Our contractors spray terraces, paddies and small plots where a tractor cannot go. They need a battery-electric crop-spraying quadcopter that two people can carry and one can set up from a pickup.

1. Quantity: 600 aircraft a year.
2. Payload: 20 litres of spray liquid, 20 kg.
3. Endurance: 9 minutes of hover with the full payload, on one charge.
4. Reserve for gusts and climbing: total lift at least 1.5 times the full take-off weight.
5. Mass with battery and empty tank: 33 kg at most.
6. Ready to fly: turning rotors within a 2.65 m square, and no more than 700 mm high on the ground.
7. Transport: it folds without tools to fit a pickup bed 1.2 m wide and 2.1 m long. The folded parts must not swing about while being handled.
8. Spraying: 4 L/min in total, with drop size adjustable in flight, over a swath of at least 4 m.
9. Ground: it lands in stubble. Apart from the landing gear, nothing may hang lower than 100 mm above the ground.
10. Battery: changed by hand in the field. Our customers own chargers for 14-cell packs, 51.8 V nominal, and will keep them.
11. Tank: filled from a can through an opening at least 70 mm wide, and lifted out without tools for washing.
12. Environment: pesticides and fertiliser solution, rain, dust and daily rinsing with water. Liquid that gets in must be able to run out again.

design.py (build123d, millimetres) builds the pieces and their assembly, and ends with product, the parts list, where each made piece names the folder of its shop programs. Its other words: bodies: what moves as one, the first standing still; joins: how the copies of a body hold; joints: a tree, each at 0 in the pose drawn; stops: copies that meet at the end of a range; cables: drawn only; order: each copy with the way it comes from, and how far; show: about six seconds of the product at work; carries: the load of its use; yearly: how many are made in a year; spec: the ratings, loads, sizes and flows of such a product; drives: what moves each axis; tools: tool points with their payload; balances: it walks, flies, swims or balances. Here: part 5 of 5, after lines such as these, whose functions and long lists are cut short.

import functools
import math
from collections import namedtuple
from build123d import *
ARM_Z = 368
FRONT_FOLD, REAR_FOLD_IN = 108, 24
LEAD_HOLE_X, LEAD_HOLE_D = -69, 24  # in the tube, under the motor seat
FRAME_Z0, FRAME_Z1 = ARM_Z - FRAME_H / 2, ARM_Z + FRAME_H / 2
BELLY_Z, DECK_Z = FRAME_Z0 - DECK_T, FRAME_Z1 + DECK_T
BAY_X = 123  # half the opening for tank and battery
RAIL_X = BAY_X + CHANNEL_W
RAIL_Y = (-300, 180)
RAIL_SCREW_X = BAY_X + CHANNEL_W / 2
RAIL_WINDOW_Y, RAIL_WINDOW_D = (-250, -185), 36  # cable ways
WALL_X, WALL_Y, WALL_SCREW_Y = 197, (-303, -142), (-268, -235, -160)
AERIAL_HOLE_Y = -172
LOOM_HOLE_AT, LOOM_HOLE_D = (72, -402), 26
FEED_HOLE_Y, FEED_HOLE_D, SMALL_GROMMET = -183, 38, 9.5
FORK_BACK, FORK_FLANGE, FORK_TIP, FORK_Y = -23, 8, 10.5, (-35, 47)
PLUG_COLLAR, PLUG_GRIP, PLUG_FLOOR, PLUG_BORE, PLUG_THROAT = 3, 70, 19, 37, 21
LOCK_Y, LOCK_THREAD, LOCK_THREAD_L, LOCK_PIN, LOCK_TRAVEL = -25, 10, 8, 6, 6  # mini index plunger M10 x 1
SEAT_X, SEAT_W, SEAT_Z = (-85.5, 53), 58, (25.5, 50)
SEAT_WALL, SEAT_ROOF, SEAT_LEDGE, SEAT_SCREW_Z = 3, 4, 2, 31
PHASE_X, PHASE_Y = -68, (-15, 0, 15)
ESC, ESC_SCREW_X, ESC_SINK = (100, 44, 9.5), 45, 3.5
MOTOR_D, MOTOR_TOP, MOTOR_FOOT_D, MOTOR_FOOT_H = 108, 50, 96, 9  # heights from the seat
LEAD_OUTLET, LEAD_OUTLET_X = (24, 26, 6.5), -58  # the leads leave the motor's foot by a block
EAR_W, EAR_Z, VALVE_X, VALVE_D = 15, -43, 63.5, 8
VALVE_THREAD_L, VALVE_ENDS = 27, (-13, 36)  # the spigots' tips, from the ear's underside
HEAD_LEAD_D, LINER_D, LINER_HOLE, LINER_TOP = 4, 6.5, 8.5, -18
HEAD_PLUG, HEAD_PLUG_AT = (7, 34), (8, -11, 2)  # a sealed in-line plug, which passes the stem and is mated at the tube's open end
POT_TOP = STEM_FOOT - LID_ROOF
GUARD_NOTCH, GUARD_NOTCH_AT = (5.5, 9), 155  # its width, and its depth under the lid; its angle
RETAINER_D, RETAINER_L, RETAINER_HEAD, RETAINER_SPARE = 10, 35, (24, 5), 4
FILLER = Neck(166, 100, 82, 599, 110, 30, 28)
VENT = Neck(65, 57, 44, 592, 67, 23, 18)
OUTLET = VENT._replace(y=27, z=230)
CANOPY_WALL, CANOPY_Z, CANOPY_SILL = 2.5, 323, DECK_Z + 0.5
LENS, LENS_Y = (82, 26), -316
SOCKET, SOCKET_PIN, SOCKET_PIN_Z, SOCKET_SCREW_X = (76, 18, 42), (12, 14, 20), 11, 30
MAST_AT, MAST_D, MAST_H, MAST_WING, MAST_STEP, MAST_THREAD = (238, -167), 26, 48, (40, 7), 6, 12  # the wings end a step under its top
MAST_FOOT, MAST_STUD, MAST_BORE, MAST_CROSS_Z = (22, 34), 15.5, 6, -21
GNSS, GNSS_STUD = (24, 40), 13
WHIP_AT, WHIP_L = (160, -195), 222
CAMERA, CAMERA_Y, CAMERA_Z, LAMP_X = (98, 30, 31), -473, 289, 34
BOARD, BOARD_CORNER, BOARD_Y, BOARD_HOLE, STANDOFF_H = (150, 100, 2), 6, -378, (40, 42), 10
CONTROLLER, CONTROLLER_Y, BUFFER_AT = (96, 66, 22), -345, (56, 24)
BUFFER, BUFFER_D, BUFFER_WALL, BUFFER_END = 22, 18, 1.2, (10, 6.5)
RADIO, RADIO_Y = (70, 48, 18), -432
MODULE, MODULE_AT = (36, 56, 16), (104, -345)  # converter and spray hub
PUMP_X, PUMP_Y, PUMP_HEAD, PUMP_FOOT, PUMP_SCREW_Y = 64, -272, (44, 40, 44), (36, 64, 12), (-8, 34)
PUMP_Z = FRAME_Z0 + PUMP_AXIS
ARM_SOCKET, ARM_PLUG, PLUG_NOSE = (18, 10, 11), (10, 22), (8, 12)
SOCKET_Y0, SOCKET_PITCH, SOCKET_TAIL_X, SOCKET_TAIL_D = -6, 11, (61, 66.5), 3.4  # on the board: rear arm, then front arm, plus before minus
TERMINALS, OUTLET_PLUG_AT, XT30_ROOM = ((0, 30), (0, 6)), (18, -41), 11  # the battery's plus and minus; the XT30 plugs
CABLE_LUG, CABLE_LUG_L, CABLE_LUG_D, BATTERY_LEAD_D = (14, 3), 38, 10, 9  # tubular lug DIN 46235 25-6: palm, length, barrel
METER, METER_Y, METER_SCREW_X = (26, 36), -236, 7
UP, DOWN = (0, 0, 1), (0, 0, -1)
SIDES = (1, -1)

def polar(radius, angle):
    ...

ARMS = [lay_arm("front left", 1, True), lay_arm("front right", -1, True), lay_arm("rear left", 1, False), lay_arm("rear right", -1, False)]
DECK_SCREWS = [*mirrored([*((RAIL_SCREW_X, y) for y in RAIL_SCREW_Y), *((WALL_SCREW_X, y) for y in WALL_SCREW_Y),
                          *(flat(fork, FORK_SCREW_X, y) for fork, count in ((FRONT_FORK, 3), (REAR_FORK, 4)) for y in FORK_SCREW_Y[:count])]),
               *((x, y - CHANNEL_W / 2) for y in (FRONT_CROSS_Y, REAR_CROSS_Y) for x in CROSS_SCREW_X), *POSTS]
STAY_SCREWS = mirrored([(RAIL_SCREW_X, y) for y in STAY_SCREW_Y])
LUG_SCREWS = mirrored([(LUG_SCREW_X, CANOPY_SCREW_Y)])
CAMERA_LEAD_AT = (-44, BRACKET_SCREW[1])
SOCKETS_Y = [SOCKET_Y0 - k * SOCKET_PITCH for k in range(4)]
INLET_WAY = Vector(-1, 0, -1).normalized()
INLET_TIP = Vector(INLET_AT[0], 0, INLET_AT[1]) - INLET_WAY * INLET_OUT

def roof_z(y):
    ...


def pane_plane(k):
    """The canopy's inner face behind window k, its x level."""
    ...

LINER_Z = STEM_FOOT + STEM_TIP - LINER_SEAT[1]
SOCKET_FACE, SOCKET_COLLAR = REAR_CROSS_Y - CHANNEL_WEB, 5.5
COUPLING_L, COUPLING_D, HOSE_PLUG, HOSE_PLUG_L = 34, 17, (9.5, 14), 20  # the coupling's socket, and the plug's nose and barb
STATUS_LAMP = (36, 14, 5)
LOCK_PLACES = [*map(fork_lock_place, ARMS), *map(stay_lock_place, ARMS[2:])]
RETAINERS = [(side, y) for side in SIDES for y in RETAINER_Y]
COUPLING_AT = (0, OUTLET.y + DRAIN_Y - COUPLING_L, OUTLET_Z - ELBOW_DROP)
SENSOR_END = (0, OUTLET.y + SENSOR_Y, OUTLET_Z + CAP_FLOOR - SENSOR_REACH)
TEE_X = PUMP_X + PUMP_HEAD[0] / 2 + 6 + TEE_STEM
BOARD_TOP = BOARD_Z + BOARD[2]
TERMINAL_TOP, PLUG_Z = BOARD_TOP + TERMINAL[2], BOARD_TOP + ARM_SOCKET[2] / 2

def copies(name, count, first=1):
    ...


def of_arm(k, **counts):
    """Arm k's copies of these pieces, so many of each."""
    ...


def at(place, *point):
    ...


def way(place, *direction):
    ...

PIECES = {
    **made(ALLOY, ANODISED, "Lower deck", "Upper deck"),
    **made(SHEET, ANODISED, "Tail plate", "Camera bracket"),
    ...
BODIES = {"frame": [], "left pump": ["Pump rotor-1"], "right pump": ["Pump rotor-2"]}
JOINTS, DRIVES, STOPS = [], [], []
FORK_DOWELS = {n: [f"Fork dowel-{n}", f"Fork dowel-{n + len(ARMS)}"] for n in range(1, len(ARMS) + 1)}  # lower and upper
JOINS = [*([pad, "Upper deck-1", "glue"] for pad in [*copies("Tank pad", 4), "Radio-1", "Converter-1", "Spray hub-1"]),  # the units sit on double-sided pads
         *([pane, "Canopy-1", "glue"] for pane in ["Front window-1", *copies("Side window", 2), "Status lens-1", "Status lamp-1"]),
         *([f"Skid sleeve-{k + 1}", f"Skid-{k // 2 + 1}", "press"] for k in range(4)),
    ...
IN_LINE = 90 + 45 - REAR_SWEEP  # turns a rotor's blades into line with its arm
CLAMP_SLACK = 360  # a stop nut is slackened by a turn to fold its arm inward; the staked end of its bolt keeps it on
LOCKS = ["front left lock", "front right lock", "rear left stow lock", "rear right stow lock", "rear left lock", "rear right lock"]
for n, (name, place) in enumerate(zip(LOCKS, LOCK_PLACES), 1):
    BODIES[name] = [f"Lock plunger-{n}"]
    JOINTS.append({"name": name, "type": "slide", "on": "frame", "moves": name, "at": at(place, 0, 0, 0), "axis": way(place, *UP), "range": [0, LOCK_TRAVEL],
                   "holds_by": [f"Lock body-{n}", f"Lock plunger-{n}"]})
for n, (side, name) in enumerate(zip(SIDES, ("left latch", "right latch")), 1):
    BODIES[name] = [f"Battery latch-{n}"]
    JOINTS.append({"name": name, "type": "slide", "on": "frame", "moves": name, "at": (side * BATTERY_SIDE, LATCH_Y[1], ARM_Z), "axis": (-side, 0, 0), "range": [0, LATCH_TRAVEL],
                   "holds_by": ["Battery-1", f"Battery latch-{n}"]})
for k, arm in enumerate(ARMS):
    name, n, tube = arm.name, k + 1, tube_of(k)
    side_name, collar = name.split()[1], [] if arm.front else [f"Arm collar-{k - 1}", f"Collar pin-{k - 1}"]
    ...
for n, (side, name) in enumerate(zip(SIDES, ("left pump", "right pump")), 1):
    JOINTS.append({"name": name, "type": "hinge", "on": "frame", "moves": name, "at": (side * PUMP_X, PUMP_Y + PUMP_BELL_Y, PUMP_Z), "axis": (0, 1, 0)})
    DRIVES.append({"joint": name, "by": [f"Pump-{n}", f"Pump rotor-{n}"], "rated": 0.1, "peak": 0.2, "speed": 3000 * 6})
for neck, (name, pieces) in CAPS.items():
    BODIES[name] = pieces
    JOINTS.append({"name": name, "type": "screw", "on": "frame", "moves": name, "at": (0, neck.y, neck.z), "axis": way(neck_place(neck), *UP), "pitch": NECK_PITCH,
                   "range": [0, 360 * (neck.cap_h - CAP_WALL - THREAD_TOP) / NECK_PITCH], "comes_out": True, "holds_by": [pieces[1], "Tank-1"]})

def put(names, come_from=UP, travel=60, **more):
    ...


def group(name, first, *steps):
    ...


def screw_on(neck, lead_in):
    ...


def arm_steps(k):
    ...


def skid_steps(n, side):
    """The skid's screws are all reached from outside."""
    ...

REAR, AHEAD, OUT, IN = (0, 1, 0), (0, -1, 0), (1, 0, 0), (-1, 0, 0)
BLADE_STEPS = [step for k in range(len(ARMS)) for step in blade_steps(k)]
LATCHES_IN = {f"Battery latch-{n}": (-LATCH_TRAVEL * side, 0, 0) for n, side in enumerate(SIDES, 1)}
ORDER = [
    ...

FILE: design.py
    *(put(f"@rail {n}", UP, 70) for n in (1, 2)), *(put(f"@fork {n}", UP, 70) for n in FORK_DOWELS), put(copies("Side wall", 2), UP, 70), put(copies("Post", 4), UP, 70),
    group("rear member", "Rear cross member-1", put(["Battery socket-1", *copies("Socket contact", 2)], AHEAD, 50), put(copies("Socket screw", 2), REAR, 15)),
    put("@rear member", UP, 70), put("Front cross member-1", UP, 70), put(copies("Belly screw", len(DECK_SCREWS + STAY_SCREWS + LUG_SCREWS)), DOWN, 16),
    put(copies("Standoff", 4)), put(copies("Standoff screw", 4), DOWN, 12),
    group("board", "Distribution board-1", put(copies("Power terminal", 2) + copies("Arm socket", 8), UP, 10), put(copies("Cable lug", 2), UP, 10), put(copies("Terminal washer", 2), UP, 10),
          put(copies("Terminal screw", 2), UP, 20)),
    put("@board"), put("Board hood-1"), put(copies("Board screw", 4)),
    # The right pump's valve head is turned first, so that both flow arrows point away from the feed tee
    group("pumps", "Flow meter-1", put("Feed tee-1", AHEAD, 15), *(step for n, outward in enumerate((OUT, IN), 1) for step in (
        put(f"Feed tube-{n}", outward, 25), put([f"Pump-{n}", f"Pump rotor-{n}"], outward, 25), put(f"Arm tee-{n}", outward, 25)))),
    put("@pumps", UP, 70), put(copies("Pump screw", 4) + copies("Meter screw", 2), DOWN, 16),
    put("Whip aerial-1", DOWN, 20), put("Aerial nut-1", UP, 70),
    group("camera", ["Camera-1", "Camera lens-1", *copies("Lamp lens", 2)], put("Camera bracket-1", REAR, 20), put(copies("Camera screw", 2), REAR, 14)),
    put("@camera", DOWN, 20), put(copies("Bracket screw", 2), DOWN, 16), put(copies("Bracket nut", 2)),
    group("top", "Upper deck-1", put(copies("Loom grommet", 2), UP, 12), put(copies("Buffer", 4), UP, 10), put(copies("Buffer screw", 4), DOWN, 12)),
    put("@top", UP, 40), put(copies("Deck screw", len(DECK_SCREWS)), UP, 16),
    put([*copies("Stay", 2), *copies("Canopy lug", 2), *copies("Tank pad", 4), *copies("Mast", 2), "Flight controller-1", "Radio-1", "Converter-1", "Spray hub-1"], UP, 30),
    put([*copies("Stay screw", 4), *copies("Lug screw", 2), *copies("Controller screw", 4), *copies("Satellite antenna", 2)], UP, 25),
    put(copies("Mast foot", 2), DOWN, 40), put(copies("Fold bumper", 2), DOWN, 12),
    *(step for k in range(len(ARMS)) for step in arm_steps(k)),
    put(copies("Hinge pin", 4), UP, 80), put(copies("Pin washer", 4), DOWN, 16), put(copies("Pin nut", 4), DOWN, 14),
    *({"put": of_arm(k, Arm_plug=2), "path": [(arm.side * 38, 0, 0), (0, -150, 0)]} for k, arm in reversed(list(enumerate(ARMS)))),  # by hand, between the decks at the open nose
    *(put([f"Lock body-{n}", f"Lock plunger-{n}"], way(place, *UP), 18) for n, place in enumerate(LOCK_PLACES, 1)), *skid_steps(1, 1), *skid_steps(2, -1),
    group("outlet cap", "Outlet cap-1", put("Small gasket-2", UP, 25), put(["Outlet elbow-1", "Hose plug-1"], DOWN, 20), put("Strainer-1", UP, 25), put("Level sensor-1", UP, 40),
          put("Sensor nut-1", DOWN, 20), put("Sensor plug-1", DOWN, 12)),
    group("filler cap", "Filler cap-1", put("Breather-1", DOWN, 35), put("Filler gasket-1", DOWN, 30)), group("small cap", "Small cap-1", put("Small gasket-1", DOWN, 25)),
    group("tank", "Tank-1", screw_on(OUTLET, 70), put("Filler screen-1", UP, 55), screw_on(FILLER, 10), screw_on(VENT, 10)),
    put("@tank", UP, 280),
    *({"put": [f"Tank retainer-{n}"], "path": [(side * (RETAINER_L - RETAINER_SPARE + 0.5), 0, 0), (side * 22, 60, 0) if y < 0 else (side * 22, 0, 0), (0, 0, -120)]}
      for n, (side, y) in enumerate(RETAINERS, 1)),
    put(copies("Stop bolt", 2), UP, 220), put(copies("Stop nut", 2), DOWN, 90),  # then the bolts' ends are staked with a punch

    group("canopy", "Canopy-1", *(put(name, tuple(-pane_plane(k).z_dir), 15) for k, name in enumerate(("Front window-1", "Side window-1", "Side window-2"))),
          put("Status lens-1", UP, 10), put("Status lamp-1", DOWN, 15)),
    {"put": ["@canopy"], "path": [(0, 0, 1), (0, -30, 0), (0, 0, 200)]}, put("Canopy screw-1", OUT, 10), put("Canopy screw-2", IN, 10), put(copies("Nose screw", 2), DOWN, 150),
    put(copies("Rotor hub", 4), UP, 20), put(copies("Hub screw", 16) + copies("Blade sleeve", 8), UP, 20), put(copies("Blade O-ring", 8), UP, 20), put(copies("Lower blade washer", 8), UP, 20),
    *BLADE_STEPS, *(put(f"@{step['group']}", UP, 35) for step in BLADE_STEPS), put(copies("Upper blade washer", 8), UP, 10),
    put(copies("Hub plate", 4), UP, 10), put(copies("Blade bolt", 8), UP, 30),
    put(["Battery-1", *copies("Battery latch", 2)], REAR, 120, aside=LATCHES_IN)]  # the posts push the latches in as they pass


# ---- Cables and hoses
def cable(d, finish, *runs):
    """Each run is a body and its points; a point's direction is that from the one before to the one after, unless it follows it."""
    spots = [(body, Vector(point[:3]), point[3:]) for body, points in runs for point in points]
    headings = [Vector(given or spots[min(k + 1, len(spots) - 1)][1] - spots[max(k - 1, 0)][1]).normalized() for k, (_, _, given) in enumerate(spots)]
    return {"d": d, "finish": finish, "through": [[body, tuple(point), tuple(heading)] for (body, point, _), heading in zip(spots, headings)]}


def placed(place, points):
    return [(*at(place, *point[:3]), *(way(place, *point[3:]) if point[3:] else ())) for point in points]


def on_side(side, points):
    return placed(Location(), [(side * p[0], *p[1:3], *((side * p[3], *p[4:]) if p[3:] else ())) for p in points])


RED, DARK, GREY, HOSE = "red rubber", "black rubber", "dark grey rubber", "clear"
ESC_Z = SEAT_Z[1] - SEAT_ROOF - ESC[2] / 2
TOP_Z = DECK_Z + 8  # leads on the upper deck


SLACK_R, SLACK_X, SLACK_PITCH, SLACK_TURNS = 14, -460, 100, 3  # a loose twist in each tube pays out 100 as the arm folds


def slack(y, z):
    start = math.degrees(math.atan2(z, y))
    lead = SLACK_PITCH / (2 * math.pi)
    coil = [(SLACK_X + SLACK_PITCH * k / 4, *polar(SLACK_R, start + 90 * k), lead, *polar(SLACK_R, start + 90 * k + 90)) for k in range(4 * SLACK_TURNS + 1)]
    return [(SLACK_X - 42, y, z, *OUT), *coil, (coil[-1][0] + 42, y, z, *OUT)]


def arm_cables(k):
    arm, body = ARMS[k], f"{ARMS[k].name} arm"
    hand = 1 if arm.hinge.z_axis.direction.Z > 0 else -1
    plug_x, plug_y = BOARD[0] / 2 + ARM_PLUG[1], BOARD_Y + SOCKETS_Y[2 * arm.front] - SOCKET_PITCH / 2

    def lane(d, finish, start, y, z, end):
        """From the frame through fork, leaf and tube to the arm's end; the braided sleeve round all five at the hinge is left out"""
        window = placed(arm.fork, [(FORK_BACK - 4, y, hand * z, *OUT)])
        root = placed(arm.hinge, [(2, y, hand * z, *OUT), (PLUG_FLOOR + 20, y, hand * z, *OUT)])
        return cable(d, finish, ("frame", on_side(arm.side, start) + window), (body, root + placed(arm.motor, [*slack(hand * y, z), *end])))

    def to_controller(y):
        return [(LEAD_HOLE_X - 20, y, 8, *OUT), (LEAD_HOLE_X, y, 24, 1, 0, 2), (-ESC[0] / 2, y, ESC_Z, 1, 0, 0.3)]

    def aft(x, z):
        return [] if arm.front else [(x - 22, -316, z, 1, 0.3, 0), (x, -285, z, *REAR), (x + 4, -200, z, *REAR)]

    def down_loom(dx, dy, z):
        x, y = LOOM_HOLE_AT
        return [(x + dx, y + dy, DECK_Z - 1, *DOWN), (x + dx + 18, y + dy + 12, z, 1, 0.8, 0)]

    rank = 0 if arm.front else 1
    power = [lane(5, finish, [(plug_x, plug_y + sign * SOCKET_PITCH / 2, PLUG_Z, *OUT), (plug_x + 26 - 6 * rank - 3 * sign, plug_y + 22 + sign * 3, PLUG_Z + 12 + 10 * rank, 0.4, 1, 0.3),
                              *aft(166 - 3 * sign, 382)], sign * 3, 5, to_controller(hand * sign * 3)) for sign, finish in ((1, RED), (-1, DARK))]
    signal = lane(3, GREY, [(30 - 10 * rank, CONTROLLER_Y - CONTROLLER[1] / 2, DECK_Z + BUFFER + 8, *AHEAD), (52, -397 - 4 * rank, 420),
                            *down_loom(-3, 4 - 5 * rank, 382), *aft(172, 372)], 6.5, -1, to_controller(hand * 7))
    hub = [(MODULE_AT[0] - 6 + 8 * rank, MODULE_AT[1] - MODULE[1] / 2, TOP_Z, *AHEAD)] if arm.side < 0 else [
        (-MODULE_AT[0] + 12 - 4 * rank, MODULE_AT[1] - MODULE[1] / 2, TOP_Z + 4, *AHEAD), (-70, -387 - 3 * rank, 414), (0, -392 - 4 * rank, 413, *OUT)]
    x, y, z = HEAD_PLUG_AT
    spray = lane(HEAD_LEAD_D, GREY, [*hub, (LOOM_HOLE_AT[0] - 12 * arm.side, LOOM_HOLE_AT[1] + 4 - 4 * rank, 413), *down_loom(3, 4 - 5 * rank, 376), *aft(160, 372)], -6.5, -1, [(x, y, z, *OUT)])
    tail = x + HEAD_PLUG[1]
    in_tube = placed(arm.motor, [(tail, y, z, *OUT), (tail + 12, 0, -3, 0, 1, -0.45), (tail, -y, -8, *IN), (12, 3, -5, -1, -0.25, 0), (0, 0, LINER_TOP + 1, *DOWN), (0, 0, LINER_Z, *DOWN)])
    round_guard = placed(arm.motor * Pos(0, 0, POT_TOP) * Rot(0, 0, GUARD_NOTCH_AT), [
        (-2, 0, 8, *DOWN), (1.5, 0, -0.5, 1, 0, -1), (10, 0, -4, *OUT), (14, 0, -4, *OUT), (22.5, 0, -7.5, 1, 0, -1), (26, 0, -16, *DOWN), (25, -3.5, -24.5, -0.3, -1, -1),
        (22.5, -11.5, -28, -0.4, -1, 0), (11, -20, -28, *IN), (2.5, -17, -28, -1, 1, 0)])
    pigtail = cable(HEAD_LEAD_D, GREY, (body, in_tube + round_guard))
    tee = [(TEE_X, PUMP_Y - 19, PUMP_Z, *AHEAD), (TEE_X + 12, -322, 360)] if arm.front else [
        (TEE_X, PUMP_Y + 19, PUMP_Z, *REAR), (TEE_X + 8, -212, 364), (RAIL_X, RAIL_WINDOW_Y[1], 362, 1, 0.5, 0)]
    hose = lane(6, HOSE, tee, 0, -4.5, [(-40, 9, 4, *OUT), (VALVE_X - 22, 0, 14, *OUT), (VALVE_X, 0, EAR_Z + VALVE_ENDS[1], *DOWN)])
    tip = (INLET_TIP.X, 0, POT_TOP + INLET_TIP.Z, *INLET_WAY)
    drop = cable(6, HOSE, (body, placed(arm.motor, [(VALVE_X, 0, EAR_Z + VALVE_ENDS[0], *DOWN), (VALVE_X, 0, -112, *DOWN), tip])))
    phases = [cable(4, DARK, (body, placed(arm.motor, [(-ESC[0] / 2, y * 1.2 or 12, ESC_Z - 3, -1, 0, 0), (PHASE_X + 1, y, SEAT_Z[1] - 2, *UP),
                                                       (LEAD_OUTLET_X, y / 2, SEAT_Z[1] + MOTOR_FOOT_H - 3.5, *OUT)]))) for y in PHASE_Y]
    return [*power, signal, spray, pigtail, hose, drop, *phases]


def on_frame(d, finish, *points, side=1):
    return cable(d, finish, ("frame", on_side(side, points)))


def battery_lead(finish, rank):
    """Plus and minus run side by side in the left rail, so that their fields cancel."""
    x, z, end_y = BAY_X + 5.5 + 9 * rank, ARM_Z + SOCKET_PIN_Z * (1 - 2 * rank), BOARD_Y + TERMINALS[rank][1]
    return on_frame(BATTERY_LEAD_D, finish, (SOCKET[0] / 2, SOCKET_Y, z, *OUT), (x - 34, SOCKET_Y, 381 - 11 * rank, 1, 0, 0.15 * rank), (x, SOCKET_Y - 36, LEAD_Z, *AHEAD), (x, -170, LEAD_Z, *AHEAD),
                    (x, RAIL_Y[0], LEAD_Z, *AHEAD), *((BOARD[0] / 2 + out, end_y, BOARD_TOP + BATTERY_LEAD_D / 2, *IN) for out in (8, 0)), (CABLE_LUG_L, end_y, LUG_Z, *IN))


SOCKET_Y, LEAD_Z, LUG_Z = SOCKET_FACE - SOCKET[1] / 2, 381, TERMINAL_TOP + CABLE_LUG_D / 2 + 0.3
MODULE_FRONT, MODULE_BACK = MODULE_AT[1] - MODULE[1] / 2, MODULE_AT[1] + MODULE[1] / 2
CONTROLLER_Z, SUMP_BARB = DECK_Z + BUFFER + 8, (0, COUPLING_AT[1] - HOSE_PLUG_L, COUPLING_AT[2])

# Rails: battery 51.8 V (58.8 full), 149 A rated and 330 A for seconds (the pack gives 380), through the 350 A socket and a pair of 25 mm2 leads
#   to the distribution board. The socket's small contacts pre-charge the capacitors and take the pack's CAN to the flight controller.
#   Board to each speed controller: 51.8 V, 31 A in hover, 37 A rated and 80 A for seconds, a 6 mm2 pair on 100 A bullet plugs;
#   controller to motor: three phases, 100 A at most, no sensor.
#   Board, fused at 10 A, to the spray hub: it feeds and commands both pumps (0.8 A each) and the four atomisers (1.2 A each, four-core leads),
#   each through a fuse of its own, and reads the level switch and the flow meter at 5 V.
#   Board, fused at 3 A, to the converter: 12 V 2 A for radio and camera, 5 V 2 A for flight controller and status lamp.
#   The flight controller commands the speed controllers and the spray hub by CAN, and takes both satellite antennas and the radio.
#   Its heading comes from the two antennas, and from the compass in the right one, 380 from the battery's leads.
#   Stop: the remote control disarms every drive; the battery's own switch, or drawing the battery, cuts the supply.
#   The board's two fuses are sand-filled and break 10 kA at 125 V DC; a short of the pack draws about 1 kA.
#   The small leads end in keyed plugs on the upper deck
CABLES = [
    *(c for k in range(len(ARMS)) for c in arm_cables(k)), battery_lead(RED, 0), battery_lead(DARK, 1),
    on_frame(3, GREY, (SOCKET[0] / 2, SOCKET_Y, ARM_Z + SOCKET_PIN_Z, *OUT), (104, SOCKET_Y, LEAD_Z, *OUT), (RAIL_SCREW_X - 3, 70, LEAD_Z, *AHEAD), (RAIL_SCREW_X - 3, -160, LEAD_Z, *AHEAD),
             (104, -215, 390), (92, -262, 403, -0.5, -1, 0.1), (52, -294, 409, -1, -0.8, 0.2), (40, CONTROLLER_Y + CONTROLLER[1] / 2, CONTROLLER_Z - 3, 0, -1, 1), side=-1),
    on_frame(10, HOSE, (*SUMP_BARB, *AHEAD), (0, -96, 246, 0, -1, 1.1), (0, -150, 305, 0, -1, 0.9), (0, FEED_HOLE_Y, 338, 0, -1, 1.3), (0, METER_Y + METER[1] / 2, PUMP_Z, *AHEAD)),
    on_frame(2.5, GREY, (-12, SENSOR_END[1], SENSOR_END[2] - 4.5, *IN), (-26, SENSOR_END[1] - 16, SENSOR_END[2] - 4.5, *AHEAD), (-16, -44, 216), (-10, -98, 248), (-10, -152, 308),
             (-10, FEED_HOLE_Y, 338, 0, -0.6, 1), (-22, -205, 380), (-40, -250, 404, -0.3, -1, 0), (-76, -296, 406), (-MODULE_AT[0] + 10, MODULE_BACK, TOP_Z - 2, *AHEAD)),
    on_frame(2.5, GREY, (-METER[0] / 2, METER_Y, PUMP_Z + 10, -1, 0, 0), (-30, -246, 388), (-38, -274, 405, -0.6, -1, 0.2), (-66, -298, 406), (-MODULE_AT[0] + 15, MODULE_BACK, TOP_Z - 2, *AHEAD)),
    on_frame(4, DARK, (-PUMP_X - 12, PUMP_Y + 40, PUMP_Z + 16, *UP), (-PUMP_X - 18, PUMP_Y + 16, 405.5, -0.2, -1, 0), (-MODULE_AT[0], MODULE_BACK, TOP_Z - 2, *AHEAD)),
    on_frame(4, DARK, (PUMP_X - 12, PUMP_Y + 40, PUMP_Z + 16, *UP), (PUMP_X - 26, PUMP_Y + 20, 405.5, -1, -1, 0), (-60, PUMP_Y - 8, 405.5, -1, -0.3, 0),
             (-MODULE_AT[0] - 8, MODULE_BACK, TOP_Z - 2, *AHEAD)),
    *(c for side in SIDES for c in (
        *(on_frame(2.5, finish, *((OUTLET_PLUG_AT[0] + dx, BOARD_Y + OUTLET_PLUG_AT[1] - out, BOARD_TOP + 4, *AHEAD) for out in (3, 16)),
                   (40 + dx, -452 + dx, 368, 1, 0, 1), (64 + dx, -429, 386, 0.4, 1, 0.3),
                   (LOOM_HOLE_AT[0] + dx, LOOM_HOLE_AT[1] - 6, DECK_Z - 1, *UP), (LOOM_HOLE_AT[0] + 16 + dx, LOOM_HOLE_AT[1] + 2, 414),
                   (MODULE_AT[0] + 10 + dx, MODULE_FRONT, TOP_Z + 2, *REAR), side=side) for dx, finish in ((2.5, RED), (-2.5, DARK))),
        on_frame(2, DARK, (*MAST_AT, DECK_Z + MAST_H - GNSS_STUD, *DOWN), (*MAST_AT, FRAME_Z1 - 14, *DOWN), (MAST_AT[0] - 10, MAST_AT[1], FRAME_Z1 + MAST_CROSS_Z, -1, 0, 0),
                 (WALL_X, AERIAL_HOLE_Y, ARM_Z, -1, 0, 0), (RAIL_X, RAIL_WINDOW_Y[1] - 4, 369, -1, -0.2, 0), (90, -200, 380), (66, -240, 403, -0.3, -1, 0),
                 (34, -296, 405.5, -0.2, -1, 0), (28, CONTROLLER_Y + CONTROLLER[1] / 2, CONTROLLER_Z - 3, 0, -1, 1.5), side=side),
        on_frame(3, GREY, (MODULE_AT[0] - MODULE[0] / 2, CONTROLLER_Y, TOP_Z + 2, -1, 0, 0), (CONTROLLER[0] / 2, CONTROLLER_Y, CONTROLLER_Z, -1, 0, 0), side=side))),
    on_frame(3, GREY, (0, CONTROLLER_Y - CONTROLLER[1] / 2, CONTROLLER_Z, *AHEAD), (0, RADIO_Y + RADIO[1] / 2, TOP_Z + 6, *AHEAD)),
    on_frame(3, DARK, (MODULE_AT[0] + 2, MODULE_FRONT, TOP_Z - 3, *AHEAD), (92, -416, 405), (RADIO[0] / 2, RADIO_Y, TOP_Z, -1, 0, 0)),
    on_frame(3, DARK, (0, CAMERA_Y - 14, CAMERA_Z + CAMERA[2] / 2, *UP), (-22, -482, 320, -1, 0.3, 0), (-42, -460, 322, -0.2, 1, 0.2), (*CAMERA_LEAD_AT, FRAME_Z0 - 2, *UP),
             (-48, -441, 375), (-58, -424, 386), (-LOOM_HOLE_AT[0] + 7, LOOM_HOLE_AT[1] - 3, DECK_Z - 1, *UP), (-54, -420, 412), (-RADIO[0] / 2, RADIO_Y, TOP_Z, *OUT)),
    on_frame(2, DARK, (*WHIP_AT, BELLY_Z + 13, *UP), (RAIL_X, RAIL_WINDOW_Y[1] - 8, 357, -1, 0, 0), (116, -215, 352, *AHEAD), (114, -290, 346, *AHEAD), (104, -335, 352), (92, -385, 378),
             (LOOM_HOLE_AT[0] - 7, LOOM_HOLE_AT[1] - 3, DECK_Z - 1, *UP), (54, -416, 412), (RADIO[0] / 2, RADIO_Y + 12, TOP_Z + 3, -1, 0, 0)),
    on_frame(2, GREY, (0, LENS_Y, roof_z(LENS_Y) - CANOPY_WALL - STATUS_LAMP[2], *DOWN), (0, LENS_Y, DECK_Z + BUFFER + CONTROLLER[2], *DOWN))]

ROTORS, CLAMPS = [f"{arm.name} rotor" for arm in ARMS], [f"{arm.name} clamp" for arm in ARMS[2:]]
SPRAYING = [*(f"{arm.name} disc" for arm in ARMS), "left pump", "right pump"]

product = {
    "name": "Crop-spraying quadcopter, 20 litres",
    "yearly": 600,
    "pieces": PIECES, "bodies": BODIES, "joins": JOINS, "joints": JOINTS, "stops": STOPS, "drives": DRIVES, "cables": CABLES, "order": ORDER,
    "balances": True,
    "tools": [{"on": "Tank-1", "at": (0, -45, 440), "payload_kg": 20}],
    "carries": [{"on": ["Tank-1"], "newtons": 200}],
    "show": [
        {"move": dict.fromkeys(ROTORS, 720), "seconds": 1},
        {"move": dict.fromkeys(ROTORS, 2520) | dict.fromkeys(SPRAYING, 3600), "seconds": 2.2, "steady": True},
        {"move": {rotor: 2880 + (IN_LINE if arm.front else -IN_LINE) for rotor, arm in zip(ROTORS, ARMS)} | dict.fromkeys(LOCKS, LOCK_TRAVEL)
         | dict.fromkeys(CLAMPS, CLAMP_SLACK), "seconds": 1},
        {"move": {f"{arm.name} fold": REAR_FOLD_IN for arm in ARMS[2:]}, "seconds": 0.7},
        {"move": {f"{arm.name} fold": FRONT_FOLD for arm in ARMS[:2]}, "seconds": 1.3},
        {"move": dict.fromkeys(LOCKS + CLAMPS, 0), "seconds": 0.3}],
    "spec": {
        "size": [None, None, 600], "grams": 31000, "volts": 51.8, "watts": 7700, "run_hours": 0.15,
        "flows": [{"of": "water", "bar": 0.1, "in": (0, FILLER.y, FILLER.z - 70), "out": (0, SUMP_BARB[1] + 2, SUMP_BARB[2]), "bore": 6}],
        "loads": [{"on": f"Motor seat-{k + 1}", "newtons": 210, "way": UP, "at": at(arm.motor, 0, 0, SEAT_Z[1])} for k, arm in enumerate(ARMS)]},
}
